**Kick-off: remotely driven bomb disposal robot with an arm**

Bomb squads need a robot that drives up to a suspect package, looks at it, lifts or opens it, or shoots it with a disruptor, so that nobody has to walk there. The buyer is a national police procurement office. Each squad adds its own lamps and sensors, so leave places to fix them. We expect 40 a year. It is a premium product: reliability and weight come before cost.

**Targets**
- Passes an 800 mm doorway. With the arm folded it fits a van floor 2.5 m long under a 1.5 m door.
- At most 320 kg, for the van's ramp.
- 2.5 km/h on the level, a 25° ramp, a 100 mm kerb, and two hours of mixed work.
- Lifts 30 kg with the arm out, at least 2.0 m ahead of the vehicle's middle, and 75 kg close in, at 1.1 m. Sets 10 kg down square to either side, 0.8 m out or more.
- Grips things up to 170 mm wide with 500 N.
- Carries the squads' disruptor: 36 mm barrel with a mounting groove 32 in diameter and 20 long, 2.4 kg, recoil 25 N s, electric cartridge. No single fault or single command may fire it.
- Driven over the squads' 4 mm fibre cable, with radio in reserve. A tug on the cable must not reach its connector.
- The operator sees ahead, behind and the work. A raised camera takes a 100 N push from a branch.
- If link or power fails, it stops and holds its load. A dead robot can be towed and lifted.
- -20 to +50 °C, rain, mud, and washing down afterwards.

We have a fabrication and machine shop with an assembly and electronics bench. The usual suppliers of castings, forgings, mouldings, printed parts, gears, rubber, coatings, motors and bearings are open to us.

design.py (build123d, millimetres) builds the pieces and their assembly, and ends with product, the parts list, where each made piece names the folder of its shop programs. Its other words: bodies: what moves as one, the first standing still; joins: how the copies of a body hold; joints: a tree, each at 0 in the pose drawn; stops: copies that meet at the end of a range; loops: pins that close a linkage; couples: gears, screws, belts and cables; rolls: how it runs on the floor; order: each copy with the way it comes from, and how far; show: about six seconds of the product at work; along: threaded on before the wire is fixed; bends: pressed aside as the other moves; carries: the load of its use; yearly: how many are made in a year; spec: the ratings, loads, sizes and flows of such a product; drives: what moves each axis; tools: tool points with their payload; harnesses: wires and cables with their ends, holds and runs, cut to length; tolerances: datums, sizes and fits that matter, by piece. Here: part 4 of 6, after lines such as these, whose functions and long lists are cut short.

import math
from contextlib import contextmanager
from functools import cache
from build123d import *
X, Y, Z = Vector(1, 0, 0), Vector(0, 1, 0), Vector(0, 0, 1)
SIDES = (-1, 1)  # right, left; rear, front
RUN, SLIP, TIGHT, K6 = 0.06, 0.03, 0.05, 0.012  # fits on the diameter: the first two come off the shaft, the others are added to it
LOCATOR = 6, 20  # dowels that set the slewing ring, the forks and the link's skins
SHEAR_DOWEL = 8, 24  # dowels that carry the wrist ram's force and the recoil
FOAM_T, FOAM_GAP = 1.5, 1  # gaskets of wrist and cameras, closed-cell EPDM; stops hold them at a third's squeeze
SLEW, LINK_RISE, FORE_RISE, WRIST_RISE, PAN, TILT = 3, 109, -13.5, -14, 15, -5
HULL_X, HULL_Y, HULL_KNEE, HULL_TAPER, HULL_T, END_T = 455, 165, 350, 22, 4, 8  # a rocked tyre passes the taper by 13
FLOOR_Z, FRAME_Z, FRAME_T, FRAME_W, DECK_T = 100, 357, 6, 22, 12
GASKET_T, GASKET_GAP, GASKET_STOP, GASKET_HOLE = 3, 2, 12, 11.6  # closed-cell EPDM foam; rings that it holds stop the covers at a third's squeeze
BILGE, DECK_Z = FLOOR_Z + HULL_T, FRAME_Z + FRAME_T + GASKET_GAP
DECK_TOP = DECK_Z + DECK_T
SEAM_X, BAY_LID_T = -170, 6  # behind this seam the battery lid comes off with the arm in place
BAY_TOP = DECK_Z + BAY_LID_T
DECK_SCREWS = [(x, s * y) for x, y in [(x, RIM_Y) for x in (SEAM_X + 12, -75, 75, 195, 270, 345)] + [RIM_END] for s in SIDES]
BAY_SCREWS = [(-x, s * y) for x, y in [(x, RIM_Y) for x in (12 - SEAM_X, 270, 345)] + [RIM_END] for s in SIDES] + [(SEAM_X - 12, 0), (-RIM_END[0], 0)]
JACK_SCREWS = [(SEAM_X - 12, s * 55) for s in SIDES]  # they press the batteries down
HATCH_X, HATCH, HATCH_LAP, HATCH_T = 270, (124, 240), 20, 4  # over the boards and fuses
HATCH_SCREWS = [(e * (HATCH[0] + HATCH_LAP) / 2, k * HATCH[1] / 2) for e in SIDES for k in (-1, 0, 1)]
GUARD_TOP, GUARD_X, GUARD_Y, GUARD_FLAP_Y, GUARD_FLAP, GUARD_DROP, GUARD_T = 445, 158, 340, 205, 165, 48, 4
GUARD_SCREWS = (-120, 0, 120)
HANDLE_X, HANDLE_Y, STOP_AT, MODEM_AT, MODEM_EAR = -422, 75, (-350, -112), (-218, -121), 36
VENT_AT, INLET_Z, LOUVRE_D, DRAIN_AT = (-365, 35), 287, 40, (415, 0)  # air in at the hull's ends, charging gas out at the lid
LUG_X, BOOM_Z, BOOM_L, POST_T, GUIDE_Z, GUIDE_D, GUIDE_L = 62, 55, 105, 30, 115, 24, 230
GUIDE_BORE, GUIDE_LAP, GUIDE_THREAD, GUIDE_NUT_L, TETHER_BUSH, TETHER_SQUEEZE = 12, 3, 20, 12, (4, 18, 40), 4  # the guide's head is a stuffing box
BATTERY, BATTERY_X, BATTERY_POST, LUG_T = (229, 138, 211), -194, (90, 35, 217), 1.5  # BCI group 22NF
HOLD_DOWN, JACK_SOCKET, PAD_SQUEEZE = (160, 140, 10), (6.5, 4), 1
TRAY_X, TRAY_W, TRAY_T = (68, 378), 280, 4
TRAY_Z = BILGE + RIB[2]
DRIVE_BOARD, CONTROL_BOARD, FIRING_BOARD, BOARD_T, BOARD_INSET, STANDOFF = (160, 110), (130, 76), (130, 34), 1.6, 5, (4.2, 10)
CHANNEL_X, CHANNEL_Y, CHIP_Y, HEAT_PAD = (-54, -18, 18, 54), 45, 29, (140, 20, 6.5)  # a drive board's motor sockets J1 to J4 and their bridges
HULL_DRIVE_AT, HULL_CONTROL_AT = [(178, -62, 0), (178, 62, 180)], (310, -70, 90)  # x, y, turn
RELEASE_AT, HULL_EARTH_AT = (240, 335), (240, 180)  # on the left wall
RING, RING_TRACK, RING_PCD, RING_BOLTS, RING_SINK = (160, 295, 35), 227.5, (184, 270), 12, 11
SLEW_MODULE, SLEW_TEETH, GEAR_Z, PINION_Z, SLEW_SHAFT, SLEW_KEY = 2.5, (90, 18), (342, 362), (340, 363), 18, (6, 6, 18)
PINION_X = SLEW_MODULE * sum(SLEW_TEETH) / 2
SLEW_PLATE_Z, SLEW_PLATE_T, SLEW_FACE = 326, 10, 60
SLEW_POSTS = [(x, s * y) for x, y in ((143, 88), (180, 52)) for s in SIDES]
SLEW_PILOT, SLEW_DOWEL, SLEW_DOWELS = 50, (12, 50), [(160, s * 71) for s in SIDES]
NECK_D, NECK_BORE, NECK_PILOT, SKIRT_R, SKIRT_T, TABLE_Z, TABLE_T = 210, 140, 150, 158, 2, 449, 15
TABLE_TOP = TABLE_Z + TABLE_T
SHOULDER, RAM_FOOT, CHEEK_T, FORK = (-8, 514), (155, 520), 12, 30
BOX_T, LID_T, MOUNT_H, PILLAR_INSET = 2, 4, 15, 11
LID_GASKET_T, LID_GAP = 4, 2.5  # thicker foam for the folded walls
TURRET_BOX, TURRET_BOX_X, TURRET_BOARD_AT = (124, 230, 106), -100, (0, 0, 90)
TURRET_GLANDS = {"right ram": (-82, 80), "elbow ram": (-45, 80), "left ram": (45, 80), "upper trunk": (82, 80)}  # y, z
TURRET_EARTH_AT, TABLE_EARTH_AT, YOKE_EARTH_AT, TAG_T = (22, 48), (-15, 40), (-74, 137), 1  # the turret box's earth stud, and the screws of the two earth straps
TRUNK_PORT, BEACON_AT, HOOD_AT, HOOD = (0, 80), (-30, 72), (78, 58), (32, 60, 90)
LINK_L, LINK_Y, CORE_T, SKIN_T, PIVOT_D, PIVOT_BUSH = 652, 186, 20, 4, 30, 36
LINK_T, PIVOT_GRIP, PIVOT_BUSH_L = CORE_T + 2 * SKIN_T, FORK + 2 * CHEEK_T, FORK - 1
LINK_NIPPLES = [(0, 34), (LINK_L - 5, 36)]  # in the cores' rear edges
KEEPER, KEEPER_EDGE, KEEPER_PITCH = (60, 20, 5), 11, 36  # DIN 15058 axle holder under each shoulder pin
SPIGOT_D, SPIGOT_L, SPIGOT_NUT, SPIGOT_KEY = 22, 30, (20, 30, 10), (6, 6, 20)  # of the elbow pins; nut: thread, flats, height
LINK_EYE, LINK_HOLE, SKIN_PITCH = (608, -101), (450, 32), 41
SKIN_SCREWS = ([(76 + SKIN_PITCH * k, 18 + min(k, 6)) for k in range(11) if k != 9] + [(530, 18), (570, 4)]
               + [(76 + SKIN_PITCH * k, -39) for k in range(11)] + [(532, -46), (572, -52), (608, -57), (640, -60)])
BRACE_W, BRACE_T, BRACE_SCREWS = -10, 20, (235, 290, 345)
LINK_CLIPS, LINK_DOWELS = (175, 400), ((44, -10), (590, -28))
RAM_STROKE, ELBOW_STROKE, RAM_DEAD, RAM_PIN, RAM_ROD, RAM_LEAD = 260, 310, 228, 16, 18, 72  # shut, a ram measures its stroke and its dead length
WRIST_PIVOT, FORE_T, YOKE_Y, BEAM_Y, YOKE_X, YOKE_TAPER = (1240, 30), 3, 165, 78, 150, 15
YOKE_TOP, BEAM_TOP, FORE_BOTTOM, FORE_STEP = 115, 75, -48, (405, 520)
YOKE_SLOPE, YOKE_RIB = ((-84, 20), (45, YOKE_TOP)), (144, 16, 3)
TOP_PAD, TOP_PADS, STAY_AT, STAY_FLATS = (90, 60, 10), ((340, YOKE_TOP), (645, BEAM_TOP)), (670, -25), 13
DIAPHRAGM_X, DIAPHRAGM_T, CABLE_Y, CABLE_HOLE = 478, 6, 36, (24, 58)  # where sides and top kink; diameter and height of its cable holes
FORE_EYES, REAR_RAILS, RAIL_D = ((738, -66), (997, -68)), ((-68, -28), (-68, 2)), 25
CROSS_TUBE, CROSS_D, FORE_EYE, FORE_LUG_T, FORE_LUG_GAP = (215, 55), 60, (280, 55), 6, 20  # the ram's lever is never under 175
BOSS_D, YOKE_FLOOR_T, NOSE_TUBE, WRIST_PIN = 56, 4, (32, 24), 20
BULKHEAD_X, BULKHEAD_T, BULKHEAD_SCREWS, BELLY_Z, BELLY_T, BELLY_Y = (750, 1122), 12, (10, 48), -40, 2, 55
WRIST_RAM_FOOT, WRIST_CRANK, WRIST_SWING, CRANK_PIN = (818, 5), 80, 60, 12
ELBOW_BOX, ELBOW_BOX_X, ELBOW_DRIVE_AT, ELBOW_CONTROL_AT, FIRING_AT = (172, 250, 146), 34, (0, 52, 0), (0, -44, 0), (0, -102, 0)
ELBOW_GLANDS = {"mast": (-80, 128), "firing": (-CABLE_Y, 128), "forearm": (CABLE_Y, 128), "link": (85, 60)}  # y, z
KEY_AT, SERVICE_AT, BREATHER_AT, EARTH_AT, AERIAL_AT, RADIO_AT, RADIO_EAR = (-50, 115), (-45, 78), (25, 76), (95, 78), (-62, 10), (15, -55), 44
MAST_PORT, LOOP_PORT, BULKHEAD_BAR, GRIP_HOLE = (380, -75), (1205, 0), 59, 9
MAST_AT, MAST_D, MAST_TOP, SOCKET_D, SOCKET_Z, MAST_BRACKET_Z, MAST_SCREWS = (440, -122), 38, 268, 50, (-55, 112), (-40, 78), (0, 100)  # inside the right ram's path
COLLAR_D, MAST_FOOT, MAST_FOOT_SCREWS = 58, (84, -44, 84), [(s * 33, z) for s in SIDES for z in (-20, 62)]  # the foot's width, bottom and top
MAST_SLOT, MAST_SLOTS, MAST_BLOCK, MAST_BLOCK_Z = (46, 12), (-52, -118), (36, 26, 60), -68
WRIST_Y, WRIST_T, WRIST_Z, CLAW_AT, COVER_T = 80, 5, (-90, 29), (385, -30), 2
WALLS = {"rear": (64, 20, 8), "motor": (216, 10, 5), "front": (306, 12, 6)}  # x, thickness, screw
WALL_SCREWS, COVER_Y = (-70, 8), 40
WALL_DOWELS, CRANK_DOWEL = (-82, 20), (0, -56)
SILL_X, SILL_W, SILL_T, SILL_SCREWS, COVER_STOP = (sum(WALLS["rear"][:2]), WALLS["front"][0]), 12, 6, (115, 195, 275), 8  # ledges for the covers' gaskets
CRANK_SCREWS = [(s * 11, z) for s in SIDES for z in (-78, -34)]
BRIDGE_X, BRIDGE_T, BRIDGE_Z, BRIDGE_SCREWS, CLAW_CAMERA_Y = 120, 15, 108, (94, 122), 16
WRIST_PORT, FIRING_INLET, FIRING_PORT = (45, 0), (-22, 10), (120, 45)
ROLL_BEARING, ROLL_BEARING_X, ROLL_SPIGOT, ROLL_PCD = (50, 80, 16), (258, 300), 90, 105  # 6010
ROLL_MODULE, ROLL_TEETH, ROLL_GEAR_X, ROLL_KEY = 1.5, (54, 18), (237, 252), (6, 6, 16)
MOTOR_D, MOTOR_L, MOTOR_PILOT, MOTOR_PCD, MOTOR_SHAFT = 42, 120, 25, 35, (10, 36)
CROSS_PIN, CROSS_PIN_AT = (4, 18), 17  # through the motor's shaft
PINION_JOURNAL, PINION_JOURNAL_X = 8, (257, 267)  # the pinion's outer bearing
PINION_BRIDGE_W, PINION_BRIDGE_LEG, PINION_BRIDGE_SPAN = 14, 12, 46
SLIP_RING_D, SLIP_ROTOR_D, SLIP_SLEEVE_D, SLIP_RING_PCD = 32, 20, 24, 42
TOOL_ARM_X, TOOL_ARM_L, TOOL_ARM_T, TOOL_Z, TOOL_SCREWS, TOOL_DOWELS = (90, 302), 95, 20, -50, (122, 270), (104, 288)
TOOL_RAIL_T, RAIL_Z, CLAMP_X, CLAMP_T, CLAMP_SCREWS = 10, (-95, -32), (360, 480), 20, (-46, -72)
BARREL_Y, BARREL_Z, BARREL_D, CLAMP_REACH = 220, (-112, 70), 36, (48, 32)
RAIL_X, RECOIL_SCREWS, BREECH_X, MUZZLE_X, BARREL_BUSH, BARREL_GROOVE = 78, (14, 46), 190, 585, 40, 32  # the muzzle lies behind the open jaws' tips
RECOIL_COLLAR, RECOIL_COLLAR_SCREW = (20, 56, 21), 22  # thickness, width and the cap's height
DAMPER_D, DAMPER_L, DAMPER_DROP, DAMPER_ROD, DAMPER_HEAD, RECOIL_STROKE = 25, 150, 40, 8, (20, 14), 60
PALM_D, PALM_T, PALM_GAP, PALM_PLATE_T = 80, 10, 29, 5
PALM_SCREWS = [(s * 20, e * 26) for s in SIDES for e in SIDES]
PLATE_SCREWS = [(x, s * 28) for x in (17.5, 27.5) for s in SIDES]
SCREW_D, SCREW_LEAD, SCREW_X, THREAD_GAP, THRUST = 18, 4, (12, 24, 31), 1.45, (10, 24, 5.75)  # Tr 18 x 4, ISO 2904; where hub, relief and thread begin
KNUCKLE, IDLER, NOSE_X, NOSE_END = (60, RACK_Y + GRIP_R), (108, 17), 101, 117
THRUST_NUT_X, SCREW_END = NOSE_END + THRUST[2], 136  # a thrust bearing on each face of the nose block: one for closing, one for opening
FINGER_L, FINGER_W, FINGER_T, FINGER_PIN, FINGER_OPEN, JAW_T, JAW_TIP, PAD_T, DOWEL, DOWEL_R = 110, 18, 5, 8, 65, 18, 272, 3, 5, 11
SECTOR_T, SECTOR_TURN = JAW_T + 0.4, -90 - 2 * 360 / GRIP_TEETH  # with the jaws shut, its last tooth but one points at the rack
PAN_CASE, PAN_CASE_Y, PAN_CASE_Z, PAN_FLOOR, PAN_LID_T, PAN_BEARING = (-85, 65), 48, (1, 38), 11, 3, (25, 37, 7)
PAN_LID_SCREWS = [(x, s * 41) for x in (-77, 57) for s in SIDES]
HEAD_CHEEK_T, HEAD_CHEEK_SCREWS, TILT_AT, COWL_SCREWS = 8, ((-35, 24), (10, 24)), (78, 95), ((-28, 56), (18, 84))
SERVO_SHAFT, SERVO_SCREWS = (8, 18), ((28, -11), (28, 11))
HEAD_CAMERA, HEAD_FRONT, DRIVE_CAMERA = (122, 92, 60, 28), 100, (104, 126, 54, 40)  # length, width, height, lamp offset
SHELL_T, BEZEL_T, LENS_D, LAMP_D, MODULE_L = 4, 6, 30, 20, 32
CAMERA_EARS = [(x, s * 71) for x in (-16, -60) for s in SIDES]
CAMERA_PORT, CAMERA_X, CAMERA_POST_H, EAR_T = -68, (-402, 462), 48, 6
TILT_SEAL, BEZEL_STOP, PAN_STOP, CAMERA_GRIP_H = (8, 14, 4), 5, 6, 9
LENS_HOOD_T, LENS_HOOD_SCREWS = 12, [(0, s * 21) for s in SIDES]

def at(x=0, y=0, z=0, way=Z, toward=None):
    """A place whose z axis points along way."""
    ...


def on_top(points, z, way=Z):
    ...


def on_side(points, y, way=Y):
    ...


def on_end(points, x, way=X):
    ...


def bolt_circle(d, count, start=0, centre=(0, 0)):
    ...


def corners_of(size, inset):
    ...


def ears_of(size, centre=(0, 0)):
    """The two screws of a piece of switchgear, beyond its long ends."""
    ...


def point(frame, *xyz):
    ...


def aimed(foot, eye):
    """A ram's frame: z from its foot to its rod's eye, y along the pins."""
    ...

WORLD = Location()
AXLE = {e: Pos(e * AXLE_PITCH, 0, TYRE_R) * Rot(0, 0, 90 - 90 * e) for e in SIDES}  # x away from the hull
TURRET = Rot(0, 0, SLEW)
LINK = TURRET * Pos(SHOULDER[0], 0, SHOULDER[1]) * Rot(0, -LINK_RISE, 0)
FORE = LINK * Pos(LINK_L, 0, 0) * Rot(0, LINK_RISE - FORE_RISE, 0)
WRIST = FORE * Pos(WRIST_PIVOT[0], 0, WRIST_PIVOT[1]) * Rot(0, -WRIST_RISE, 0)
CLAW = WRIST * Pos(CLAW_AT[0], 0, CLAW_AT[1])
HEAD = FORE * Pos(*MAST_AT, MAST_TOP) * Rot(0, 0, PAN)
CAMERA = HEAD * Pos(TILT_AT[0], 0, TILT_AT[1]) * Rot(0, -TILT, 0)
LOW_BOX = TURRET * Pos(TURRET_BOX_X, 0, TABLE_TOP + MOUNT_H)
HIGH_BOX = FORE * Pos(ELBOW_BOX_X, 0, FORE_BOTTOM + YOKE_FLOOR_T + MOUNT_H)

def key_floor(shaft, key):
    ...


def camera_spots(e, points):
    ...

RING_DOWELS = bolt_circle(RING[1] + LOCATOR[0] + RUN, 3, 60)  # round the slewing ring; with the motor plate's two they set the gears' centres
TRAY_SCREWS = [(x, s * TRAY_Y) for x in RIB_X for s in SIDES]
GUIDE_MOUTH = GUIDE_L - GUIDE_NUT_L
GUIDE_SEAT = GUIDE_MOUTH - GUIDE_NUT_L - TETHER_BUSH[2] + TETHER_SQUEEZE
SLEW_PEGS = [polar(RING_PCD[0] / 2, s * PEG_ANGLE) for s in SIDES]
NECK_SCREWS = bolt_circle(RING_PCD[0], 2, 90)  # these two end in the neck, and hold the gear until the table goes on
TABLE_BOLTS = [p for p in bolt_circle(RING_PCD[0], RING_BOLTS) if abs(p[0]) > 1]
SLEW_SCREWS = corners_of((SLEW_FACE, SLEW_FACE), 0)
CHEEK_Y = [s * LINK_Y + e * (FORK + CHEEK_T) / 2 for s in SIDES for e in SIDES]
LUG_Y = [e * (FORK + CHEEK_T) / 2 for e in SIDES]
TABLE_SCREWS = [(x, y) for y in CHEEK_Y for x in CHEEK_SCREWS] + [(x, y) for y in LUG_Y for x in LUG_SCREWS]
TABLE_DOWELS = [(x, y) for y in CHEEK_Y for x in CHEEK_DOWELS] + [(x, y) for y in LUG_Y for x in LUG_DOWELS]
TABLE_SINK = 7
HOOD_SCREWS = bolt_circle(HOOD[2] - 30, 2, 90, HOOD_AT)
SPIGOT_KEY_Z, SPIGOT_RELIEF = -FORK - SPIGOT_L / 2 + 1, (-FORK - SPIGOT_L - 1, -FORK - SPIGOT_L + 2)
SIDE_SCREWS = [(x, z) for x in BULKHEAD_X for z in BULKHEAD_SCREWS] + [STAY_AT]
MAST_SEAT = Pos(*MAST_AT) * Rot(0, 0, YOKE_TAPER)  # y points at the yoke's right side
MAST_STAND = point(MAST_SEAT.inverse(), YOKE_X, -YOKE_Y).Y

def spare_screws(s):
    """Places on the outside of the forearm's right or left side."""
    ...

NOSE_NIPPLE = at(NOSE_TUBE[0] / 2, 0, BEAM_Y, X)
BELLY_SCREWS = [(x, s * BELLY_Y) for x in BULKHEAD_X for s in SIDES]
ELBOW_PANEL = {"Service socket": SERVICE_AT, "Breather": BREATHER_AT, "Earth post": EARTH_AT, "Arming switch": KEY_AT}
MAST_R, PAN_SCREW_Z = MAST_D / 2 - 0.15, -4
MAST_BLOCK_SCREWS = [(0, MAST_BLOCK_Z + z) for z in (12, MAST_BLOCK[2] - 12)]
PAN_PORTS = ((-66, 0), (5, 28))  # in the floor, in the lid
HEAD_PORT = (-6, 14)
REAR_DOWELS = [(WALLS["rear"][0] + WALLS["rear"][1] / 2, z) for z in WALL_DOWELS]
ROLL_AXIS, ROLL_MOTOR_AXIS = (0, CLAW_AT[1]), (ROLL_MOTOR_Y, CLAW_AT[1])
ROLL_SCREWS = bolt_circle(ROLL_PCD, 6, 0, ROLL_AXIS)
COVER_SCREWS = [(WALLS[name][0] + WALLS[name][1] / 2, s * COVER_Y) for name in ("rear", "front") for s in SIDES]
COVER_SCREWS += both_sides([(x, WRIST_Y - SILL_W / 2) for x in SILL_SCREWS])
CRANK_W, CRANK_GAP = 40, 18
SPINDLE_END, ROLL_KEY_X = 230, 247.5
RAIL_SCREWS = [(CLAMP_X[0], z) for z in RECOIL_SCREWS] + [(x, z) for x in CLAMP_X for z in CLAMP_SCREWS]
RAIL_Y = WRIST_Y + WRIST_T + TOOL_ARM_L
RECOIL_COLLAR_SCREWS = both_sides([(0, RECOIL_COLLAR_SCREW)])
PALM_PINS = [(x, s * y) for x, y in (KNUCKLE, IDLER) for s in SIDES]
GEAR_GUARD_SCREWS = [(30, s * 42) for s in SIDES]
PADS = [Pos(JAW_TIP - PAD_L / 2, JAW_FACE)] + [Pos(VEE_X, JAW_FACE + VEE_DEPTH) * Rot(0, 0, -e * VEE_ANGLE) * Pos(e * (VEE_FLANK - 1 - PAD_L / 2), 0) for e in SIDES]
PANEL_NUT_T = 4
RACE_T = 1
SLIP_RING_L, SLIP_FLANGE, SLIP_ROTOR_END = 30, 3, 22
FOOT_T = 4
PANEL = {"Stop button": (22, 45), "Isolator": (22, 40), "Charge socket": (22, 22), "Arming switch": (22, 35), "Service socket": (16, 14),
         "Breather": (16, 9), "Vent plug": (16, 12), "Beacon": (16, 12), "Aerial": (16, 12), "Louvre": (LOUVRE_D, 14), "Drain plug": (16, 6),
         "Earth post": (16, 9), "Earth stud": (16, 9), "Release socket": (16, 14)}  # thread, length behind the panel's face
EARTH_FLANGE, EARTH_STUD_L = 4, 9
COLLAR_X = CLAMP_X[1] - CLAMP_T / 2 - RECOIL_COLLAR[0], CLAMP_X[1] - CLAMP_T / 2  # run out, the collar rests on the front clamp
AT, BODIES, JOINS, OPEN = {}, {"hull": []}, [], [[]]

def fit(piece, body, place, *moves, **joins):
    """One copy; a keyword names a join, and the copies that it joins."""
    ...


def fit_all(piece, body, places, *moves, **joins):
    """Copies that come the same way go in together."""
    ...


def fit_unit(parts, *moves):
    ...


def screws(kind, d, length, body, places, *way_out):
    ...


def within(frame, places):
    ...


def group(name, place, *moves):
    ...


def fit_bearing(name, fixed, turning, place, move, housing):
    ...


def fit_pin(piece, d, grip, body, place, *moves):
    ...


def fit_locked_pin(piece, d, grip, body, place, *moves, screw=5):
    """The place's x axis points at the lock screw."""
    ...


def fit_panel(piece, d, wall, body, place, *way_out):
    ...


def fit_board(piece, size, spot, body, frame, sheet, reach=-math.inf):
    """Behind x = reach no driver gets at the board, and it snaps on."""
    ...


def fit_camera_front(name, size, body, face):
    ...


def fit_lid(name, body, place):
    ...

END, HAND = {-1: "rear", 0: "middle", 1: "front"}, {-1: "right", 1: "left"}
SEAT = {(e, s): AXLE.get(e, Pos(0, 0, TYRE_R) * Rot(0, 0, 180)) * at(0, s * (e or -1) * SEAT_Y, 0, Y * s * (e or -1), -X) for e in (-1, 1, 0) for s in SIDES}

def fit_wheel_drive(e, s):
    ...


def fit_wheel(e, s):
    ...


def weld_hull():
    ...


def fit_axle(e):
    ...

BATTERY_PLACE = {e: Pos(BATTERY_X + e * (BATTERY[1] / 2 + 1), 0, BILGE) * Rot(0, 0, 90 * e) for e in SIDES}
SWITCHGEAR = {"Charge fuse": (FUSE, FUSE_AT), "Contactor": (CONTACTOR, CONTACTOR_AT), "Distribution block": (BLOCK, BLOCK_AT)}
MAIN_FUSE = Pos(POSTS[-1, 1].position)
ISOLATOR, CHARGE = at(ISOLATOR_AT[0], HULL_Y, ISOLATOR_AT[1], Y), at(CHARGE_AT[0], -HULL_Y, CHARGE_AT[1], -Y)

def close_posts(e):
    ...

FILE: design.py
def fit_supply():
    with group("electronics", WORLD, Z * 300):
        frame = Pos(0, 0, TRAY_Z)
        tray = fit("Electronics tray", "hull", frame)
        for spot in HULL_DRIVE_AT:
            fit("Heat pad", "hull", frame * Pos(*spot[:2], TRAY_T) * Rot(0, 0, spot[2]) * Pos(0, CHIP_Y), glue=tray)  # the tray is the bridges' heat sink
            fit_board("Drive board", DRIVE_BOARD, spot, "hull", frame, tray, HATCH_X - HATCH[0] / 2)
        fit_board("Control board", CONTROL_BOARD, HULL_CONTROL_AT, "hull", frame, tray)
        for piece, (size, spot) in SWITCHGEAR.items():
            fit(piece, "hull", frame * Pos(*spot, TRAY_T))
            screws("Button", 4, 8, "hull", within(frame, on_top(ears_of(size, spot), TRAY_T + FOOT_T)))
    screws("Cap", 6, 12, "hull", on_top(TRAY_SCREWS, TRAY_Z + TRAY_T))
    fit_tie_mounts()
    fit_panel("Isolator", 22, HULL_T, "hull", ISOLATOR)
    fit_panel("Charge socket", 22, HULL_T, "hull", CHARGE)
    for piece, place in zip(("Release socket", "Earth stud"), on_side([RELEASE_AT, HULL_EARTH_AT], HULL_Y)):
        fit_panel(piece, 16, HULL_T, "hull", place, Z * 50, Y * 250)
    fit("Drain plug", "hull", at(*DRAIN_AT, FLOOR_Z, -Z), Z * 20)
    with group("front battery", WORLD, -X * (BATTERY[1] + 2), Z * 300):  # it is connected in the open while the pack is still broken, and then slid forward
        fit("Battery", "hull", BATTERY_PLACE[1])
        close_posts(1)
    fit("Battery", "hull", BATTERY_PLACE[-1], Z * 300)
    top = BILGE + BATTERY[2] + PAD_T - PAD_SQUEEZE
    with group("battery clamp", WORLD, Z * 10, -X * 90, Z * 100):
        clamp = fit("Battery clamp", "hull", Pos(BATTERY_X, 0, top))
        fit("Battery pad", "hull", Pos(BATTERY_X, 0, top - PAD_T), -Z * 30, glue=clamp)
    screws("Set", 6, 40, "hull", on_top(JACK_SCREWS, top + HOLD_DOWN[2] - JACK_SOCKET[1] + 40))
    fit("Main fuse", "hull", MAIN_FUSE, Z * 100)
    close_posts(-1)


SLEW_MOTOR = Pos(PINION_X, 0, SLEW_PLATE_Z)
SLEW_PINION = Rot(0, 0, 180 / SLEW_TEETH[1] - SLEW * SLEW_TEETH[0] / SLEW_TEETH[1])
CAMERA_FACE = {e: Pos(CAMERA_X[e > 0], 0, (DECK_TOP if e > 0 else BAY_TOP + CAMERA_POST_H) + DRIVE_CAMERA[2] / 2) * Rot(0, 0, 90 - 90 * e) for e in SIDES}


def fit_camera_grip(e, z, plate):
    fit("Cord grip", "hull", Pos(*camera_spots(e, [(CAMERA_PORT, 0)])[0], z), Z * 20, press=plate)


def fit_battery_lid():
    top = Pos(0, 0, BAY_TOP)
    with group("battery lid", WORLD, Z * 60):
        lid = fit("Battery lid", "hull", Pos(0, 0, DECK_Z))
        fit("Lifting handle", "hull", top * Pos(HANDLE_X, 0, 0))
        screws("Cap", 8, 16, "hull", on_top([(HANDLE_X, s * HANDLE_Y) for s in SIDES], DECK_Z, -Z))
        fit_panel("Stop button", 22, BAY_LID_T, "hull", top * Pos(*STOP_AT))
        fit_panel("Louvre", LOUVRE_D, BAY_LID_T, "hull", top * Pos(*VENT_AT))
        fit("Louvre baffle", "hull", at(*VENT_AT, DECK_Z, -Z), Z * 30, glue=lid)  # open to the rear, away from the batteries
        fit("Fibre modem", "hull", top * Pos(*MODEM_AT))
        screws("Button", 4, 10, "hull", on_top(bolt_circle(2 * MODEM_EAR, 2, 0, MODEM_AT), BAY_TOP + FOOT_T))
        fit_camera_grip(-1, BAY_TOP, lid)
        fit_tie_mounts()
    screws("Button", 6, 16, "hull", on_top(BAY_SCREWS, BAY_TOP))


def fit_deck():
    fit_all("Gasket stop", "hull", on_top(DECK_SCREWS + BAY_SCREWS, DECK_Z - GASKET_GAP))
    fit("Deck gasket", "hull", Pos(0, 0, DECK_Z - GASKET_GAP))
    fit_battery_lid()
    with group("deck", WORLD, Z * 200):
        deck, top = fit("Deck", "hull", Pos(0, 0, DECK_Z)), Pos(0, 0, DECK_TOP)
        fit_all("Dowel", "hull", on_top(RING_DOWELS, DECK_Z), press=deck)
        fit_all("Slew dowel", "hull", on_top(SLEW_DOWELS, DECK_TOP, -Z), press=deck)
        fit_unit([("Slewing outer ring", "hull", top), ("Slewing inner ring", "turret", TURRET * top)])
        screws("Cap", 10, 35, "hull", on_top(bolt_circle(RING_PCD[1], RING_BOLTS, 15), DECK_TOP + RING[2] - RING_SINK))
        gear = fit("Slew gear", "turret", TURRET, -Z * 60)
        fit("Turret neck", "turret", TURRET)
        screws("Cap", 10, 80, "turret", within(TURRET, on_top(NECK_SCREWS, TABLE_Z - SKIRT_T - RING_SINK)))
        fit_all("Slew peg", "turret", within(TURRET, on_top(SLEW_PEGS, SLEW_PLATE_Z)), -Z * 40, press=gear)
        with group("slew drive", WORLD, -Z * 60):
            fit("Slew motor plate", "hull", Pos(0, 0, SLEW_PLATE_Z))
            _, shaft = fit_unit([("Slew gearmotor", "hull", SLEW_MOTOR), ("Slew gearmotor shaft", "slew pinion", SLEW_MOTOR * SLEW_PINION)], -Z * 60)
            screws("Button", 6, 20, "hull", within(SLEW_MOTOR, on_top(SLEW_SCREWS, SLEW_PLATE_T)))
            pinion = Pos(PINION_X, 0, 0) * SLEW_PINION
            fit("Slew key", "slew pinion", pinion * at(key_floor(SLEW_SHAFT, SLEW_KEY), 0, sum(PINION_Z) / 2, X, Z), Z * 20, press=shaft)
            fit("Slew pinion", "slew pinion", pinion, press=shaft)  # the shaft's tail stands on the anvil and the case hangs free, so its bearings take none of the force
            fit_all("Slew motor post", "hull", on_top(SLEW_POSTS, SLEW_PLATE_Z + SLEW_PLATE_T))
        screws("Cap", 8, 50, "hull", on_top(SLEW_POSTS, SLEW_PLATE_Z, -Z))
        fit_camera_grip(1, DECK_TOP, deck)
    screws("Button", 6, 20, "hull", on_top(DECK_SCREWS, DECK_TOP))
    fit_all("Camera post", "hull", on_top(camera_spots(-1, CAMERA_EARS), BAY_TOP))
    for e in SIDES:
        shell = fit("Drive camera shell", "hull", CAMERA_FACE[e])
        fit("Cord grip", "hull", CAMERA_FACE[e] * Pos(CAMERA_PORT, 0, CAMERA_GRIP_H - DRIVE_CAMERA[2] / 2), Z * 12, X * 90, press=shell)
        screws("Cap", 5, 16 if e > 0 else 60, "hull", within(CAMERA_FACE[e], on_top(CAMERA_EARS, EAR_T - DRIVE_CAMERA[2] / 2)))
        fit_camera_front("Drive camera", DRIVE_CAMERA, "hull", CAMERA_FACE[e])
        fit("Lens hood", "hull", CAMERA_FACE[e] * Pos(BEZEL_T, 0, 0), X * 4, Z * 80)
        screws("Button", 3, 16, "hull", within(CAMERA_FACE[e], on_end(LENS_HOOD_SCREWS, BEZEL_T + LENS_HOOD_T)))


def close_hull():
    hatch = Pos(HATCH_X, 0, DECK_TOP)
    fit_all("Gasket stop", "hull", within(hatch, on_top(HATCH_SCREWS, 0)))
    fit("Hatch gasket", "hull", hatch)
    fit("Hatch", "hull", hatch * Pos(0, 0, GASKET_GAP))
    screws("Button", 6, 16, "hull", within(hatch, on_top(HATCH_SCREWS, GASKET_GAP + HATCH_T)))
    for s in SIDES:
        fit("Wheel guard", "hull", Rot(0, 0, 90 - 90 * s), Y * 150)
        screws("Button", 6, 16, "hull", on_side([(x, DECK_Z + DECK_T / 2) for x in GUARD_SCREWS], s * (HULL_Y + GUARD_T), Y * s))
    for e, s in SEAT:
        fit_wheel(e, s)
    axle, post = AXLE[-1], LUG_X + BOOM_L
    fit("Tether boom", "rear axle", axle * at(LUG_X, 0, BOOM_Z, X))
    fit("Tether post", "rear axle", axle * Pos(post, 0, 0), X * 60)
    screws("Cap", 10, 150, "rear axle", [axle * at(post + POST_T, 0, BOOM_Z, X)])
    guide = fit("Tether guide", "rear axle", GUIDE)
    fit(f"Circlip {GUIDE_D}", "rear axle", GUIDE * at(z=GUIDE_LAP - 0.05, way=-Z), Z * 8, snap=guide)
    fit("Tether bush", "rear axle", GUIDE * Pos(0, 0, GUIDE_SEAT - TETHER_SQUEEZE / 2), Z * 70)
    fit("Tether nut", "rear axle", GUIDE * Pos(0, 0, GUIDE_MOUTH), Z * 30)
    screws("Set", 6, 10, "rear axle", [axle * Pos(post + POST_T / 2, 0, GUIDE_Z + (GUIDE_D - RUN) / 2 + 10)])


GUIDE = AXLE[-1] * at(LUG_X + BOOM_L - GUIDE_LAP, 0, GUIDE_Z, X)
TABLE_EARTH = TURRET * Pos(*TABLE_EARTH_AT, TABLE_TOP)
YOKE_EARTH = FORE * Pos(ELBOW_BOX_X, 0, FORE_BOTTOM) * Pos(*YOKE_EARTH_AT, YOKE_FLOOR_T)


def fit_turret():
    fit("Turret skirt", "turret", TURRET * at(z=TABLE_Z, way=-Z), -Z * 100)
    with group("table", TURRET, Z * 60):
        table = fit("Turret table", "turret", TURRET * Pos(0, 0, TABLE_Z))
        fit_all("Dowel", "turret", within(TURRET, on_top(TABLE_DOWELS, TABLE_TOP - LOCATOR[1] / 2)), press=table)
        fit_all("Turret cheek", "turret", [TURRET * Pos(0, y, 0) for y in CHEEK_Y])
        fit_all("Ram lug", "turret", [TURRET * Pos(0, y, 0) for y in LUG_Y])
        screws("Cap", 6, 20, "turret", within(TURRET, on_top(TABLE_SCREWS, TABLE_Z + TABLE_SINK, -Z)))
    screws("Cap", 10, 110, "turret", within(TURRET, on_top(TABLE_BOLTS, TABLE_TOP)))
    fit("Trunk gland", "turret", TURRET * Pos(0, 0, TABLE_TOP))
    screws("Button", 4, 8, "turret", [TABLE_EARTH * Pos(0, 0, TAG_T)])


def box_port(frame, size, spot, e=1):
    return frame * at(e * size[0] / 2, *spot, X * e)


def fit_turret_box():
    frame, size = LOW_BOX, TURRET_BOX
    fit_all("Box mount", "turret", within(frame, on_top(corners_of(size, PILLAR_INSET), -MOUNT_H)))
    with group("turret box", frame, Z * 160):
        tray = fit("Turret box", "turret", frame)
        fit_board("Drive board", DRIVE_BOARD, TURRET_BOARD_AT, "turret", frame, tray)
        for name, spot in TURRET_GLANDS.items():
            fit_panel("Gland" if name in RAM else "Link gland", 16, BOX_T, "turret", box_port(frame, size, spot))
        fit_panel("Trunk gland", 20, BOX_T, "turret", box_port(frame, size, TRUNK_PORT))
        fit_panel("Earth stud", 16, BOX_T, "turret", box_port(frame, size, TURRET_EARTH_AT), Z * EARTH_STUD_L)
        fit_panel("Vent plug", 16, BOX_T, "turret", box_port(frame, size, HOOD_AT, -1))
        fit("Vent hood", "turret", frame * Pos(-size[0] / 2, *HOOD_AT) * Rot(0, 0, 180), X * 40)
        screws("Cap", 4, 40, "turret", within(frame, on_end(HOOD_SCREWS, -size[0] / 2 - HOOD[0], -X)))
        fit_all("Lock nut M4", "turret", within(frame, on_end(HOOD_SCREWS, BOX_T - size[0] / 2)), Z * 12)
    fit_all("Turret box pillar", "turret", within(frame, on_top(corners_of(size, PILLAR_INSET), BOX_T)), Z * 130)


def fit_link():
    with group("link", LINK, X * 200):
        fit("Link brace", "link", LINK * Pos(0, 0, BRACE_W))
        for s in SIDES:
            side = LINK * Pos(0, s * LINK_Y, 0)
            with group(HAND[s] + " link side", side, Y * 60 * s):
                core = fit(HAND[s].title() + " link core", "link", side)
                bushes = fit_all("Pivot bush", "link", within(side, on_side([(0, 0), (LINK_L, 0)], -s * PIVOT_BUSH_L / 2, Y * s)), press=core)
                fit_all("Grease nipple", "link", [side * Pos(x, 0, z) for x, z in LINK_NIPPLES], Z * 15)
                fit_all("Link dowel", "link", within(side, on_side(LINK_DOWELS, -s * LINK_T / 2, Y * s)), press=core)
                fit("Inner link skin", "link", side * Pos(0, -s * (CORE_T + SKIN_T) / 2, 0), -Y * 30 * s)
                screws("Button", 5, 12, "link", within(side, on_side(SKIN_SCREWS, -s * LINK_T / 2, -Y * s)))
            screws("Cap", 8, 30, "link", within(side, on_side([(x, BRACE_W) for x in BRACE_SCREWS], 0, Y * s)))
            fit("Outer link skin", "link", side * Pos(0, s * (CORE_T + SKIN_T) / 2, 0), Y * 30 * s)
            screws("Button", 5, 12, "link", within(side, on_side(SKIN_SCREWS, s * LINK_T / 2, Y * s)))
            for x, bush in zip((0, LINK_L), bushes):
                fit_all("Pivot ring", "link", [side * at(x, e * (CORE_T + FORK) / 4, 0, Y * e) for e in SIDES], Z * 15, press=bush)
        fit_all("Cable clip", "link", CLIPS, Z * 20)
        screws("Button", 5, 16, "link", [place * Pos(0, 0, 2) for place in CLIPS])
    for s in SIDES:
        pin = TURRET * at(SHOULDER[0], s * (LINK_Y + PIVOT_GRIP / 2), SHOULDER[1], Y * s, -Z)
        keeper = pin * at(KEEPER_EDGE + KEEPER[1] / 2, 0, -PIVOT_GRIP, -Z)
        fit("Pivot pin", "turret", pin, Z * 80)
        fit("Pin keeper", "turret", keeper, X * 6, Z * 20)
        screws("Button", 6, 16, "turret", within(keeper, on_top(bolt_circle(KEEPER_PITCH, 2, 90), KEEPER[2])))


CLIPS = [LINK * at(x, LINK_Y - LINK_T / 2, BRACE_W, -Y, -X) for x in LINK_CLIPS]
RAM_ENDS = {HAND[s] + " ram": (point(TURRET, RAM_FOOT[0], s * LINK_Y, RAM_FOOT[1]), point(LINK, LINK_EYE[0], s * LINK_Y, LINK_EYE[1])) for s in SIDES}
RAM_ENDS["elbow ram"] = point(TURRET, RAM_FOOT[0], 0, RAM_FOOT[1]), point(FORE, FORE_EYE[0], 0, FORE_EYE[1])
RAM_ENDS["wrist ram"] = point(FORE, WRIST_RAM_FOOT[0], 0, WRIST_RAM_FOOT[1]), point(WRIST, 0, 0, -WRIST_CRANK)
RAM = {name: aimed(*ends) for name, ends in RAM_ENDS.items()}
RAM_LENGTH = {name: (eye - foot).length for name, (foot, eye) in RAM_ENDS.items()}


def fit_ram(name, case, piston, *moves):
    fit_unit([(case, name, RAM[name]), (piston, name + " rod", RAM[name] * Pos(0, 0, RAM_LENGTH[name]))], *moves)


def ram_foot_pin(y, s):
    fit_locked_pin("Ram foot pin", RAM_PIN, PIVOT_GRIP, "turret", TURRET * at(RAM_FOOT[0], y + s * PIVOT_GRIP / 2, RAM_FOOT[1], Y * s, -X), screw=8)


YOKE_ENDS = [Vector(x, 0, z) for x, z in YOKE_SLOPE]
YOKE_EDGE = FORE * at(*(YOKE_ENDS[0] + YOKE_ENDS[1]) / 2, (YOKE_ENDS[1] - YOKE_ENDS[0]).cross(Y), YOKE_ENDS[1] - YOKE_ENDS[0])

def weld_forearm():
    tube = fit("Cross tube", "forearm", FORE)  # TIG, in a jig; the bosses, the lugs and the nose are bored afterwards
    for s in SIDES:
        fit("Forearm lug", "forearm", FORE * Pos(0, s * (FORE_LUG_GAP + FORE_LUG_T) / 2, 0), Y * 170 * s, weld=tube)
    sides = [fit(HAND[s].title() + " forearm side", "forearm", FORE, Y * 60 * s, weld=tube) for s in SIDES]
    top = fit("Forearm top", "forearm", FORE, weld=sides)
    fit("Forearm diaphragm", "forearm", FORE * Pos(DIAPHRAGM_X, 0, 0), -Z * 160, weld=sides + [top])
    fit_all("Accessory pad", "forearm", [FORE * Pos(x, 0, z) for x, z in TOP_PADS], weld=top)
    fit("Yoke floor", "forearm", FORE * Pos(ELBOW_BOX_X, 0, FORE_BOTTOM), -Z * 60, weld=sides)
    fit_all("Rear rail", "forearm", within(FORE, on_side(REAR_RAILS, FORE_T - YOKE_Y)), -X * 60, weld=sides)
    nose = fit("Nose tube", "forearm", FORE * at(WRIST_PIVOT[0], -BEAM_Y, WRIST_PIVOT[1], Y, Z), Z * 180, weld=sides)
    for s, side in zip(SIDES, sides):
        fit("Elbow boss", "forearm", FORE * at(0, s * (LINK_Y - FORK / 2 - SPIGOT_L), 0, Y * s), -Z * 40, weld=side)
        fit("Yoke rib", "forearm", YOKE_EDGE * Pos(0, s * (YOKE_Y + YOKE_RIB[1] / 2), 0), Y * 30 * s, weld=side)
    fit_all("Wrist bush", "forearm", [FORE * at(WRIST_PIVOT[0], s * BEAM_Y, WRIST_PIVOT[1], -Y * s) for s in SIDES], -Z * 40, press=nose)
    fit("Grease nipple", "forearm", AT["Nose tube"][0] * NOSE_NIPPLE, Z * 15)


def fit_mast_socket():
    seat = FORE * MAST_SEAT
    with group("mast socket", seat, -Y * 60):
        foot = fit("Mast foot", "forearm", seat * Pos(0, MAST_STAND, 0))
        brackets = fit_all("Mast bracket", "forearm", [seat * Pos(0, 0, z) for z in MAST_BRACKET_Z], -Y * 60, weld=foot)
        fit("Mast socket", "forearm", seat, -Y * 60, weld=brackets)
    screws("Button", 6, 16, "forearm", within(seat, on_side(MAST_FOOT_SCREWS, MAST_STAND - FORE_T, -Y)))
    fit_all("Lock nut M6", "forearm", within(seat, on_side(MAST_FOOT_SCREWS, MAST_STAND + FORE_T)), Z * 20, Y * 130)


def fit_forearm():
    fit_ram("elbow ram", "Elbow ram", "Elbow ram rod", X * 150)
    ram_foot_pin(0, 1)
    with group("forearm", LINK, X * 250):
        weld_forearm()
        fit_all("Cord grip", "forearm", [FORE * Pos(*MAST_PORT, YOKE_TOP), FORE * Pos(*LOOP_PORT, BEAM_TOP)], Z * 20, press="Forearm top-1")
        fit_all("Bulkhead", "forearm", [FORE * Pos(x, 0, 0) for x in BULKHEAD_X], -Z * 180)
        fit("Forearm stay", "forearm", FORE * at(STAY_AT[0], 0, STAY_AT[1], Y), Y * 80)
        screws("Button", 6, 12, "forearm", [FORE * at(x, s * BEAM_Y, z, Y * s) for s in SIDES for x, z in SIDE_SCREWS])
        spares = within(FORE, spare_screws(-1) + spare_screws(1))
        screws("Button", 6, 12, "forearm", spares)
        fit_all("Lock nut M6", "forearm", [place * at(z=-FORE_T, way=-Z) for place in spares], Z * 20, -X * 150)
        fit_mast_socket()
        fit_tie_mounts()
        fit_ram("wrist ram", "Wrist ram", "Wrist ram rod", X * 150)
        x, z = WRIST_RAM_FOOT
        fit_all("Wrist ram spacer", "forearm", [FORE * at(x, s * (BEAM_Y - FORE_T - 0.2), z, -Y * s, -Z) for s in SIDES], X * 130)
        fit_locked_pin("Wrist ram pin", WRIST_PIN, 2 * BEAM_Y, "forearm", FORE * at(x, -BEAM_Y, z, -Y, Z))
    for s in SIDES:
        place = FORE * at(0, s * (LINK_Y + FORK / 2), 0, Y * s)
        with group(HAND[s] + " elbow pin", place, Z * 90):
            pin = fit("Elbow pin", "forearm", place)
            fit("Elbow key", "forearm", place * at(key_floor(SPIGOT_D, SPIGOT_KEY), 0, SPIGOT_KEY_Z, X, Z), Z * 30, press=pin)
        fit("Elbow nut", "forearm", place * at(z=-FORK - SPIGOT_L, way=-Z), Z * 20)
    grip = FORE_LUG_GAP + 2 * FORE_LUG_T
    fit_locked_pin("Forearm eye pin", RAM_PIN, grip, "forearm", FORE * at(FORE_EYE[0], -grip / 2, FORE_EYE[1], -Y, -X), Z * 45, Y * 150)
    for s in SIDES:
        fit_ram(HAND[s] + " ram", HAND[s].title() + " ram", "Ram rod", X * 70)
        ram_foot_pin(s * LINK_Y, s)
        place = LINK * at(LINK_EYE[0], s * (LINK_Y + LINK_T / 2), LINK_EYE[1], Y * s, Z)
        fit_locked_pin("Link eye pin", RAM_PIN, LINK_T, "link", place)


def fit_elbow_box():
    frame, size = HIGH_BOX, ELBOW_BOX
    screws("Button", 4, 8, "forearm", [YOKE_EARTH * Pos(0, 0, TAG_T)])
    fit_all("Box mount", "forearm", within(frame, on_top(corners_of(size, PILLAR_INSET), -MOUNT_H)))
    with group("elbow box", frame, Z * 220):
        tray = fit("Elbow box", "forearm", frame)
        fit_board("Drive board", DRIVE_BOARD, ELBOW_DRIVE_AT, "forearm", frame, tray)
        fit_board("Control board", CONTROL_BOARD, ELBOW_CONTROL_AT, "forearm", frame, tray)
        fit_board("Firing board", FIRING_BOARD, FIRING_AT, "forearm", frame, tray)
        for name, spot in ELBOW_GLANDS.items():
            fit_panel(name.title() + " gland", 16, BOX_T, "forearm", box_port(frame, size, spot))
        for piece, spot in ELBOW_PANEL.items():
            fit_panel(piece, PANEL[piece][0], BOX_T, "forearm", box_port(frame, size, spot, -1), Z * EARTH_STUD_L, Y * 120)
    fit_all("Elbow box pillar", "forearm", within(frame, on_top(corners_of(size, PILLAR_INSET), BOX_T)), Z * 170)


SPINDLE = WRIST * at(0, *ROLL_AXIS, X)
ROLL_MOTOR = WRIST * at(WALLS["motor"][0], *ROLL_MOTOR_AXIS, X, Z)
SLIP_RING = SPINDLE * Pos(0, 0, WALLS["motor"][0])
GRIP_MOTOR = CLAW * at(way=X, toward=Z)
CLAW_SIDE = {s: CLAW * Rot(90 - 90 * s, 0, 0) for s in SIDES}
ACROSS_SHAFT = at(-CROSS_PIN[1] / 2, 0, CROSS_PIN_AT, X)


def fit_claw():
    fit("Palm", "claw", CLAW)
    _, shaft = fit_unit([("Claw gearmotor", "claw", GRIP_MOTOR), ("Claw gearmotor shaft", "lead screw", GRIP_MOTOR)], -Z * 60)
    screws("Cap", 4, 12, "claw", within(GRIP_MOTOR, on_top(bolt_circle(MOTOR_PCD, 4, 45), PALM_T - 4.5)))
    fit("Cross pin", "lead screw", GRIP_MOTOR * ACROSS_SHAFT, Z * 30, press=shaft)
    with group("grip screw", GRIP_MOTOR):
        fit("Lead screw", "lead screw", GRIP_MOTOR)
        fit("Rack nut", "rack nut", GRIP_MOTOR, Z * 100)
        OPEN[-1][-1] |= {"lead": SCREW_LEAD, "at": list(GRIP_MOTOR.position)}
    fit_unit([("Thrust race", "claw", GRIP_MOTOR * Pos(0, 0, NOSE_X - RACE_T)), ("Thrust cage", "lead screw", GRIP_MOTOR * Pos(0, 0, NOSE_X - THRUST[2]))])
    fit("Nose block", "claw", CLAW, X * 50)
    fit_unit([("Thrust race", "claw", GRIP_MOTOR * Pos(0, 0, NOSE_END)), ("Thrust cage", "lead screw", GRIP_MOTOR * Pos(0, 0, NOSE_END + RACE_T))])
    fit("Lock nut M10", "lead screw", GRIP_MOTOR * Pos(0, 0, THRUST_NUT_X), Z * 30)  # run up until the end play is gone
    layers = (-SECTOR_T / 2 - FINGER_T, SECTOR_T / 2)
    for s in SIDES:
        finger, idler, jaw = (f"{HAND[s]} {name}" for name in ("finger", "idler", "jaw"))
        knuckle, pivot = (CLAW * Pos(x, s * y, 0) for x, y in (KNUCKLE, IDLER))
        with group(finger, CLAW, Y * 60 * s):
            sector = fit("Finger sector", finger, CLAW_SIDE[s] * Pos(*KNUCKLE) * Rot(0, 0, SECTOR_TURN))
            links = [fit("Drive link", finger, knuckle * Pos(0, 0, z), Z * 30 * e) for z, e in zip(layers, SIDES)]
            fit_all("Finger dowel", finger, within(knuckle, on_top(bolt_circle(2 * DOWEL_R, 2), -14)), press=[sector] + links)
        with group(jaw, CLAW, Y * 60 * s):
            steel = fit("Jaw", jaw, CLAW_SIDE[s])
            fit_all("Jaw pad", jaw, within(CLAW_SIDE[s], PADS), -Y * 20, glue=steel)
        for z, e in zip(layers, SIDES):
            fit("Idler link", idler, pivot * Pos(0, 0, z), Z * 30 * e)
        for body, root in ((finger, knuckle), (idler, pivot)):
            fit_pin("Jaw pin", FINGER_PIN, SECTOR_T + 2 * FINGER_T, body, root * Pos(FINGER_L, 0, SECTOR_T / 2 + FINGER_T))
    for e in SIDES:
        fit("Palm plate", "claw", CLAW * at(z=e * PALM_GAP / 2, way=Z * e))
        screws("Button", 5, 16, "claw", within(CLAW, on_top(PLATE_SCREWS, e * (PALM_GAP / 2 + PALM_PLATE_T), Z * e)))
    for place in within(CLAW, on_top(PALM_PINS, PALM_GAP / 2 + PALM_PLATE_T)):
        fit_pin("Palm pin", FINGER_PIN, PALM_GAP + 2 * PALM_PLATE_T, "claw", place)
    fit_all("Gear guard", "claw", CLAW_SIDE.values(), Y * 60)
    screws("Tapping", 2.9, 16, "claw", [CLAW * at(x, y, e * (PALM_GAP / 2 + PALM_PLATE_T), Z * e) for e in SIDES for x, y in GEAR_GUARD_SCREWS])


def weld_wrist_plate(s):
    plate = fit(HAND[s].title() + " wrist plate", "wrist", WRIST * Pos(0, s * (WRIST_Y + WRIST_T / 2), 0))
    fit_all("Wrist sill", "wrist", [WRIST * Pos(0, s * (WRIST_Y - SILL_W / 2), z - e * SILL_T / 2) for e, z in zip(SIDES, WRIST_Z)], -Y * 30 * s, weld=plate)


def fit_wrist():
    (rear, rear_t, _), (middle, middle_t, _), (front, front_t, _) = WALLS.values()
    with group("wrist", WRIST, X * 150):
        fit("Wrist front wall", "wrist", WRIST)
        housing = fit("Roll housing", "wrist", SPINDLE, -Z * 40)
        screws("Button", 5, 20, "wrist", within(WRIST, on_end(ROLL_SCREWS, front + front_t)))
        rings = [fit_bearing("Roll bearing", "wrist", "claw", SPINDLE * Pos(0, 0, x), Z * 40 * e, housing) for x, e in zip(ROLL_BEARING_X, SIDES)]
        spindle = fit("Roll spindle", "claw", SPINDLE, Z * 120, press=rings)
        fit("Roll key", "claw", SPINDLE * at(key_floor(ROLL_BEARING[0], ROLL_KEY), 0, ROLL_KEY_X, X, Z), Z * 30, press=spindle)
        fit("Roll gear", "claw", SPINDLE, -Z * 50)
        fit("Circlip 50", "claw", SPINDLE * at(z=ROLL_GEAR_X[0], way=-Z), Z * 20, snap=spindle)
        with group("claw", CLAW, X * 150):
            fit_claw()
        screws("Cap", 5, 20, "claw", within(CLAW, on_end(PALM_SCREWS, PALM_T)))
        with group("roll drive", WRIST, -X * 60):
            fit("Wrist motor wall", "wrist", WRIST)
            _, shaft = fit_unit([("Roll gearmotor", "wrist", ROLL_MOTOR), ("Roll gearmotor shaft", "roll pinion", ROLL_MOTOR)], -Z * 60)
            screws("Button", 4, 16, "wrist", within(ROLL_MOTOR, on_top(bolt_circle(MOTOR_PCD, 4, 45), middle_t)))
            pinion = fit("Roll pinion", "roll pinion", ROLL_MOTOR * Pos(0, 0, -middle))
            fit("Cross pin", "roll pinion", ROLL_MOTOR * ACROSS_SHAFT, Z * 30, press=[pinion, shaft])
            fit("Pinion bridge", "wrist", ROLL_MOTOR * Pos(0, 0, middle_t))  # the journal centres it before its screws are tightened
            screws("Cap", 5, 50, "wrist", within(ROLL_MOTOR, on_top(bolt_circle(PINION_BRIDGE_SPAN, 2), PINION_JOURNAL_X[1] - middle)))
            _, rotor = fit_unit([("Slip ring", "wrist", SLIP_RING), ("Slip ring rotor", "claw", SLIP_RING)], -Z * 50)
            fit("Slip ring sleeve", "claw", SLIP_RING * Pos(0, 0, SLIP_ROTOR_END - 10), Z * 20, press=[rotor, spindle])  # a soft drive, so that it runs free
            screws("Button", 3, 12, "wrist", within(SLIP_RING, on_top(bolt_circle(SLIP_RING_PCD, 2, 90), -SLIP_FLANGE, -Z)))
        with group("crank", WRIST, -X * 60):
            wall = fit("Wrist rear wall", "wrist", WRIST)
            fit("Shear dowel", "wrist", WRIST * at(rear + SHEAR_DOWEL[1] / 2, *CRANK_DOWEL, -X), Z * 30, press=wall)
            fit("Wrist crank", "wrist", WRIST, -X * 40)
            screws("Button", 8, 35, "wrist", within(WRIST, on_end(CRANK_SCREWS, rear + rear_t)))
            fit("Gland", "wrist", WRIST * at(rear + rear_t, *WRIST_PORT, X))
            fit("Firing gland", "wrist", WRIST * at(rear + rear_t, *FIRING_INLET, X))
        with group("claw camera", WRIST, Z * 60):
            bridge = WRIST * Pos(BRIDGE_X, 0, 0)
            fit("Camera bridge", "wrist", bridge)
            fit("Claw camera", "wrist", bridge * Pos(BRIDGE_T, 0, BRIDGE_Z), X * 40)
            screws("Cap", 4, 20, "wrist", within(bridge, on_end([(s * CLAW_CAMERA_Y, BRIDGE_Z) for s in SIDES], 0, -X)))
        with group("plain side", WRIST, -Y * 40):
            weld_wrist_plate(-1)
        with group("tool side", WRIST, Y * 40):
            weld_wrist_plate(1)
            arm = fit("Tool arm", "wrist", WRIST * Pos(0, WRIST_Y + WRIST_T, TOOL_Z), Y * 40)
            fit_all("Shear dowel", "wrist", within(WRIST, on_side([(x, TOOL_Z) for x in TOOL_DOWELS], WRIST_Y)), -Z * 30, press=arm)
            screws("Cap", 8, 20, "wrist", within(WRIST, on_side([(x, TOOL_Z) for x in TOOL_SCREWS], WRIST_Y, -Y)))
        fit_all("Shear dowel", "wrist", [WRIST * at(x, s * (WRIST_Y + WRIST_T), z, -Y * s) for s in SIDES for x, z in REAR_DOWELS], -Z * 30, press=wall)
        for x, t, d, heights in [(*wall, WALL_SCREWS) for wall in WALLS.values()] + [(BRIDGE_X, BRIDGE_T, 6, BRIDGE_SCREWS)]:
            screws("Button", d, 20, "wrist", [WRIST * at(x + t / 2, s * (WRIST_Y + WRIST_T), z, Y * s) for s in SIDES for z in heights])
    fit_locked_pin("Wrist pin", WRIST_PIN, 2 * (WRIST_Y + WRIST_T), "wrist", WRIST * at(0, -WRIST_Y - WRIST_T, 0, -Y, Z))
    fit_locked_pin("Crank pin", CRANK_PIN, CRANK_W, "wrist", WRIST * at(0, -CRANK_W / 2, -WRIST_CRANK, -Y, Z), Z * 48, -X * 70, screw=8)


def fit_tool_mount():
    with group("tool mount", WRIST, Y * 60):
        fit("Tool rail", "wrist", WRIST * Pos(0, RAIL_Y + TOOL_RAIL_T / 2, 0))
        fit_tie_mounts()
        clamps = [WRIST * Pos(x, BARREL_Y, 0) for x in CLAMP_X]
        for place, clamp in zip(clamps, fit_all("Barrel clamp", "wrist", clamps, Y * 40)):
            fit("Barrel bush", "wrist", place * at(-CLAMP_T / 2, 0, BARREL_Z[1], X), Z * 30, press=clamp)
        *spots, (x, z) = RAIL_SCREWS
        screws("Cap", 8, 25, "wrist", within(WRIST, on_side(spots, RAIL_Y, -Y)))
        fit("Clamp lever", "wrist", WRIST * at(x, RAIL_Y, z, -Y) * Rot(0, 0, -30), Z * 30)
        fit_all("Clamp knob", "wrist", [place * at(z=BARREL_Z[0] - CLAMP_REACH[0], way=-Z) for place in clamps])
    fit_all("Shear dowel", "wrist", within(WRIST, on_side([(x, TOOL_Z) for x in TOOL_DOWELS], RAIL_Y + TOOL_RAIL_T, -Y)), -Z * 30, press="Tool arm-1")
    screws("Cap", 8, 25, "wrist", within(WRIST, on_side([(x, TOOL_Z) for x in TOOL_SCREWS], RAIL_Y + TOOL_RAIL_T)))
    fit_unit([("Recoil damper", "wrist", DAMPER), ("Recoil damper rod", "barrel", DAMPER)], -Z * 120)
    fit("Panel nut M25", "wrist", under_barrel(CLAMP_X[0] - CLAMP_T / 2 - PANEL_NUT_T), -Z * 150)
    barrel, collar = fit("Disruptor", "barrel", DISRUPTOR, -Z * 260), WRIST * Pos(sum(COLLAR_X) / 2, BARREL_Y, BARREL_Z[1])
    fit("Recoil collar", "barrel", collar, -Z * 20, Y * 80)
    fit("Recoil collar cap", "barrel", collar, clamp=barrel)
    screws("Cap", 5, 30, "barrel", within(collar, on_top(RECOIL_COLLAR_SCREWS, RECOIL_COLLAR[2])))
    screws("Cap", 6, 30, "barrel", [under_barrel(COLLAR_X[1])], Z * 30)


def under_barrel(x):
    return WRIST * at(x, BARREL_Y, BARREL_Z[1] - DAMPER_DROP, X)


DISRUPTOR, DAMPER = WRIST * at(0, BARREL_Y, BARREL_Z[1], X), under_barrel(COLLAR_X[0] - DAMPER_HEAD[1] - RECOIL_STROKE)
PAN_SERVO = HEAD * at(z=PAN_FLOOR, way=-Z)
TILT_SERVO = CAMERA * at(0, SHELL_T - HEAD_CAMERA[1] / 2, 0, -Y)


def fit_head():
    x, z = TILT_AT
    fit("Mast", "forearm", HEAD, Z * 160)
    screws("Set", 6, 8, "forearm", [FORE * MAST_SEAT * at(0, -MAST_R - 8, MAST_SCREWS[0], -Y)])
    screws("Cap", 6, 12, "forearm", [FORE * MAST_SEAT * at(-MAST_R - 12, 0, MAST_SCREWS[1], -X)])
    fit("Mast block", "forearm", HEAD, -X * 30)
    screws("Cap", 4, 25, "forearm", within(HEAD, on_end(MAST_BLOCK_SCREWS, -MAST_BLOCK[0], -X)))
    with group("pan case", HEAD, Z * 40):
        case = fit("Pan case", "head", HEAD)
        JOINS.append([fit_bearing("Pan bearing", "head", "forearm", HEAD * Pos(0, 0, 2), -Z * 20, case), "Mast-1", "press"])
        fit_unit([("Servo", "head", PAN_SERVO), ("Servo shaft", "forearm", PAN_SERVO)], -Z * 60)
        screws("Button", 3, 16, "head", within(HEAD, on_top(SERVO_SCREWS, PAN_CASE_Z[0], -Z)))
        fit("Cord grip", "head", HEAD * at(*PAN_PORTS[0], PAN_CASE_Z[0], -Z), Z * 15, press=case)
    screws("Set", 4, 16, "forearm", [HEAD * at(SERVO_SHAFT[0] / 2 - 1 + 16, 0, PAN_SCREW_Z, X)])
    fit("Pan gasket", "head", HEAD * Pos(0, 0, PAN_CASE_Z[1] - FOAM_GAP))
    lid = fit("Pan lid", "head", HEAD * Pos(0, 0, PAN_CASE_Z[1]))
    fit("Cord grip", "head", HEAD * Pos(*PAN_PORTS[1], PAN_CASE_Z[1] + PAN_LID_T), Z * 15, press=lid)
    screws("Button", 3, 8, "head", within(HEAD, on_top(PAN_LID_SCREWS, PAN_CASE_Z[1] + PAN_LID_T)))
    fit("Head cowl", "head", HEAD)
    with group("tilting camera", HEAD, Z * 80):
        shell = fit("Head shell", "camera", CAMERA)
        fit("Cord grip", "camera", CAMERA * at(*HEAD_PORT, -HEAD_CAMERA[2] / 2, -Z), Z * 15, press=shell)
        fit_unit([("Servo", "camera", TILT_SERVO), ("Servo shaft", "head", TILT_SERVO * Rot(0, 0, 90 - TILT))], -Z * 22, X * 140)
        fit("Tilt seal", "camera", TILT_SERVO, Z * 25, press=shell)
        screws("Button", 3, 8, "camera", within(CAMERA, on_side(SERVO_SCREWS, -HEAD_CAMERA[1] / 2, -Y)))
        fit_camera_front("Head", HEAD_CAMERA, "camera", CAMERA * Pos(HEAD_FRONT, 0, 0))
    for s in SIDES:
        fit("Head cheek", "head", HEAD * Pos(0, s * (PAN_CASE_Y + HEAD_CHEEK_T / 2), 0), Y * 30 * s)
        screws("Button", 5, 16, "head", within(HEAD, on_side(HEAD_CHEEK_SCREWS, s * (PAN_CASE_Y + HEAD_CHEEK_T), Y * s)))
        screws("Tapping", 2.9, 16, "head", within(HEAD, on_side(COWL_SCREWS, s * (PAN_CASE_Y + HEAD_CHEEK_T), Y * s)))
    fit("Tilt dowel", "head", HEAD * at(x, PAN_CASE_Y + HEAD_CHEEK_T - 20, z, Y), Z * 30)
    screws("Set", 4, 12, "head", [HEAD * Pos(x, s * (PAN_CASE_Y + HEAD_CHEEK_T / 2), z + SERVO_SHAFT[0] / 2 - (s < 0) + 12) for s in SIDES])


WRIST_RIM = {e: WRIST * at(z=z, way=Z * e) for e, z in zip(SIDES, WRIST_Z)}  # under and over the wrist
FIRING_OUTLET = WRIST * at(*FIRING_PORT, WRIST_Z[0] - FOAM_GAP - COVER_T, -Z)


def fit_wrist_cover(piece, e):
    rim = WRIST_RIM[e]
    fit_all("Cover stop", "wrist", within(rim, on_top(COVER_SCREWS, 0)), Z * 20)
    fit("Wrist gasket", "wrist", rim, Z * 20, X * 300)
    fit(piece, "wrist", rim * at(z=FOAM_GAP + COVER_T * (e < 0), way=Z * e), Z * 20 * e, X * 300)
    screws("Button", 4, 10, "wrist", within(rim, on_top(COVER_SCREWS, FOAM_GAP + COVER_T)))


def close_arm():
    fit_wrist_cover("Wrist bottom cover", -1)
    fit("Grommet", "wrist", FIRING_OUTLET, Z * 20, press="Wrist bottom cover-1")
    fit_wrist_cover("Wrist top cover", 1)
    fit("Belly cover", "forearm", FORE * Pos(0, 0, BELLY_Z - BELLY_T), -Z * 70)
    screws("Button", 5, 12, "forearm", within(FORE, on_top(BELLY_SCREWS, BELLY_Z - BELLY_T, -Z)), Z * 50)
    lid = LOW_BOX * Pos(0, 0, TURRET_BOX[2] + LID_GAP)
    with group("turret lid", lid):
        fit_lid("Turret", "turret", lid)
        fit_panel("Beacon", 16, LID_T, "turret", lid * Pos(*BEACON_AT, LID_T))
    screws("Button", 4, 12, "turret", within(lid, on_top(corners_of(TURRET_BOX, PILLAR_INSET), LID_T)))
    lid = HIGH_BOX * Pos(0, 0, ELBOW_BOX[2] + LID_GAP)
    with group("elbow lid", lid):
        fit_lid("Elbow", "forearm", lid)
        fit_panel("Aerial", 16, LID_T, "forearm", lid * Pos(*AERIAL_AT, LID_T))
        fit("Radio", "forearm", lid * Pos(*RADIO_AT, LID_T) * Rot(0, 0, 90))
        screws("Button", 4, 8, "forearm", within(lid, on_top(bolt_circle(2 * RADIO_EAR, 2, 90, RADIO_AT), LID_T + FOOT_T)))
    screws("Button", 4, 12, "forearm", within(lid, on_top(corners_of(ELBOW_BOX, PILLAR_INSET), LID_T)))


# Bonded tie mounts: body, what they stick on, and their place with x along the bundle
def on_wall(x, z, s=1):
    return "hull", HAND[s].title() + " wall-1", at(x, s * (HULL_Y - HULL_T), z, -Y * s, X * s)


def under_forearm_top(x, y):
    return "forearm", "Forearm top-1", FORE * at(x, y, (YOKE_TOP if x < FORE_STEP[0] else BEAM_TOP) - FORE_T, -Z)


BILGE_TIES, BEAM_TIES = (-260, -100, 40), (330, 570, 880, 1000)
TIES = {**{f"{HAND[s]} bilge {k}": ("hull", "Hull floor-1", at(x, s * 148, BILGE)) for s in SIDES for k, x in enumerate(BILGE_TIES, 1)},
        "lid": ("hull", "Battery lid-1", at(-290, -128, DECK_Z, -Z)), "left 1": on_wall(-10, 315), "left 2": on_wall(190, 300), "left 3": on_wall(110, 270),
        **{f"right {k}": on_wall(x, 300, -1) for k, x in enumerate((-120, 30, 180), 1)},
        **{f"{HAND[s]} bulkhead {k}": ("forearm", f"Bulkhead-{k}", FORE * at(x, s * (CABLE_Y - 4), BULKHEAD_BAR, -Z)) for s in SIDES for k, x in enumerate(BULKHEAD_X, 1)},
        **{f"{HAND[s]} beam {k}": under_forearm_top(x, s * CABLE_Y) for s in SIDES for k, x in enumerate(BEAM_TIES, 1)},
        "rail": ("wrist", "Tool rail-1", WRIST * at(RAIL_X, RAIL_Y + TOOL_RAIL_T / 2, sum(RAIL_Z) / 2, -X, Z)),
        "yoke": ("forearm", "Yoke floor-1", FORE * at(70, 110, FORE_BOTTOM, -Z)), "to mast": under_forearm_top(270, -78)}
TIE_MOUNT = {}


def fit_tie_mounts():
    """Those that have something to stick on by now."""
    for name, (body, host, place) in TIES.items():
        if name not in TIE_MOUNT and host in BODIES.get(body, ()):
            way = [Z * 40, Y * 150] if "wall" in host else [Z * 40, -Y * place.position.Y, Z * 300] if "bilge" in name else [Z * 20]
            TIE_MOUNT[name] = fit("Tie mount", body, place, *way, glue=host)


weld_hull()
for hand in SIDES:
    fit_axle(hand)
for hand in SIDES:
    fit_wheel_drive(0, hand)
fit_supply()
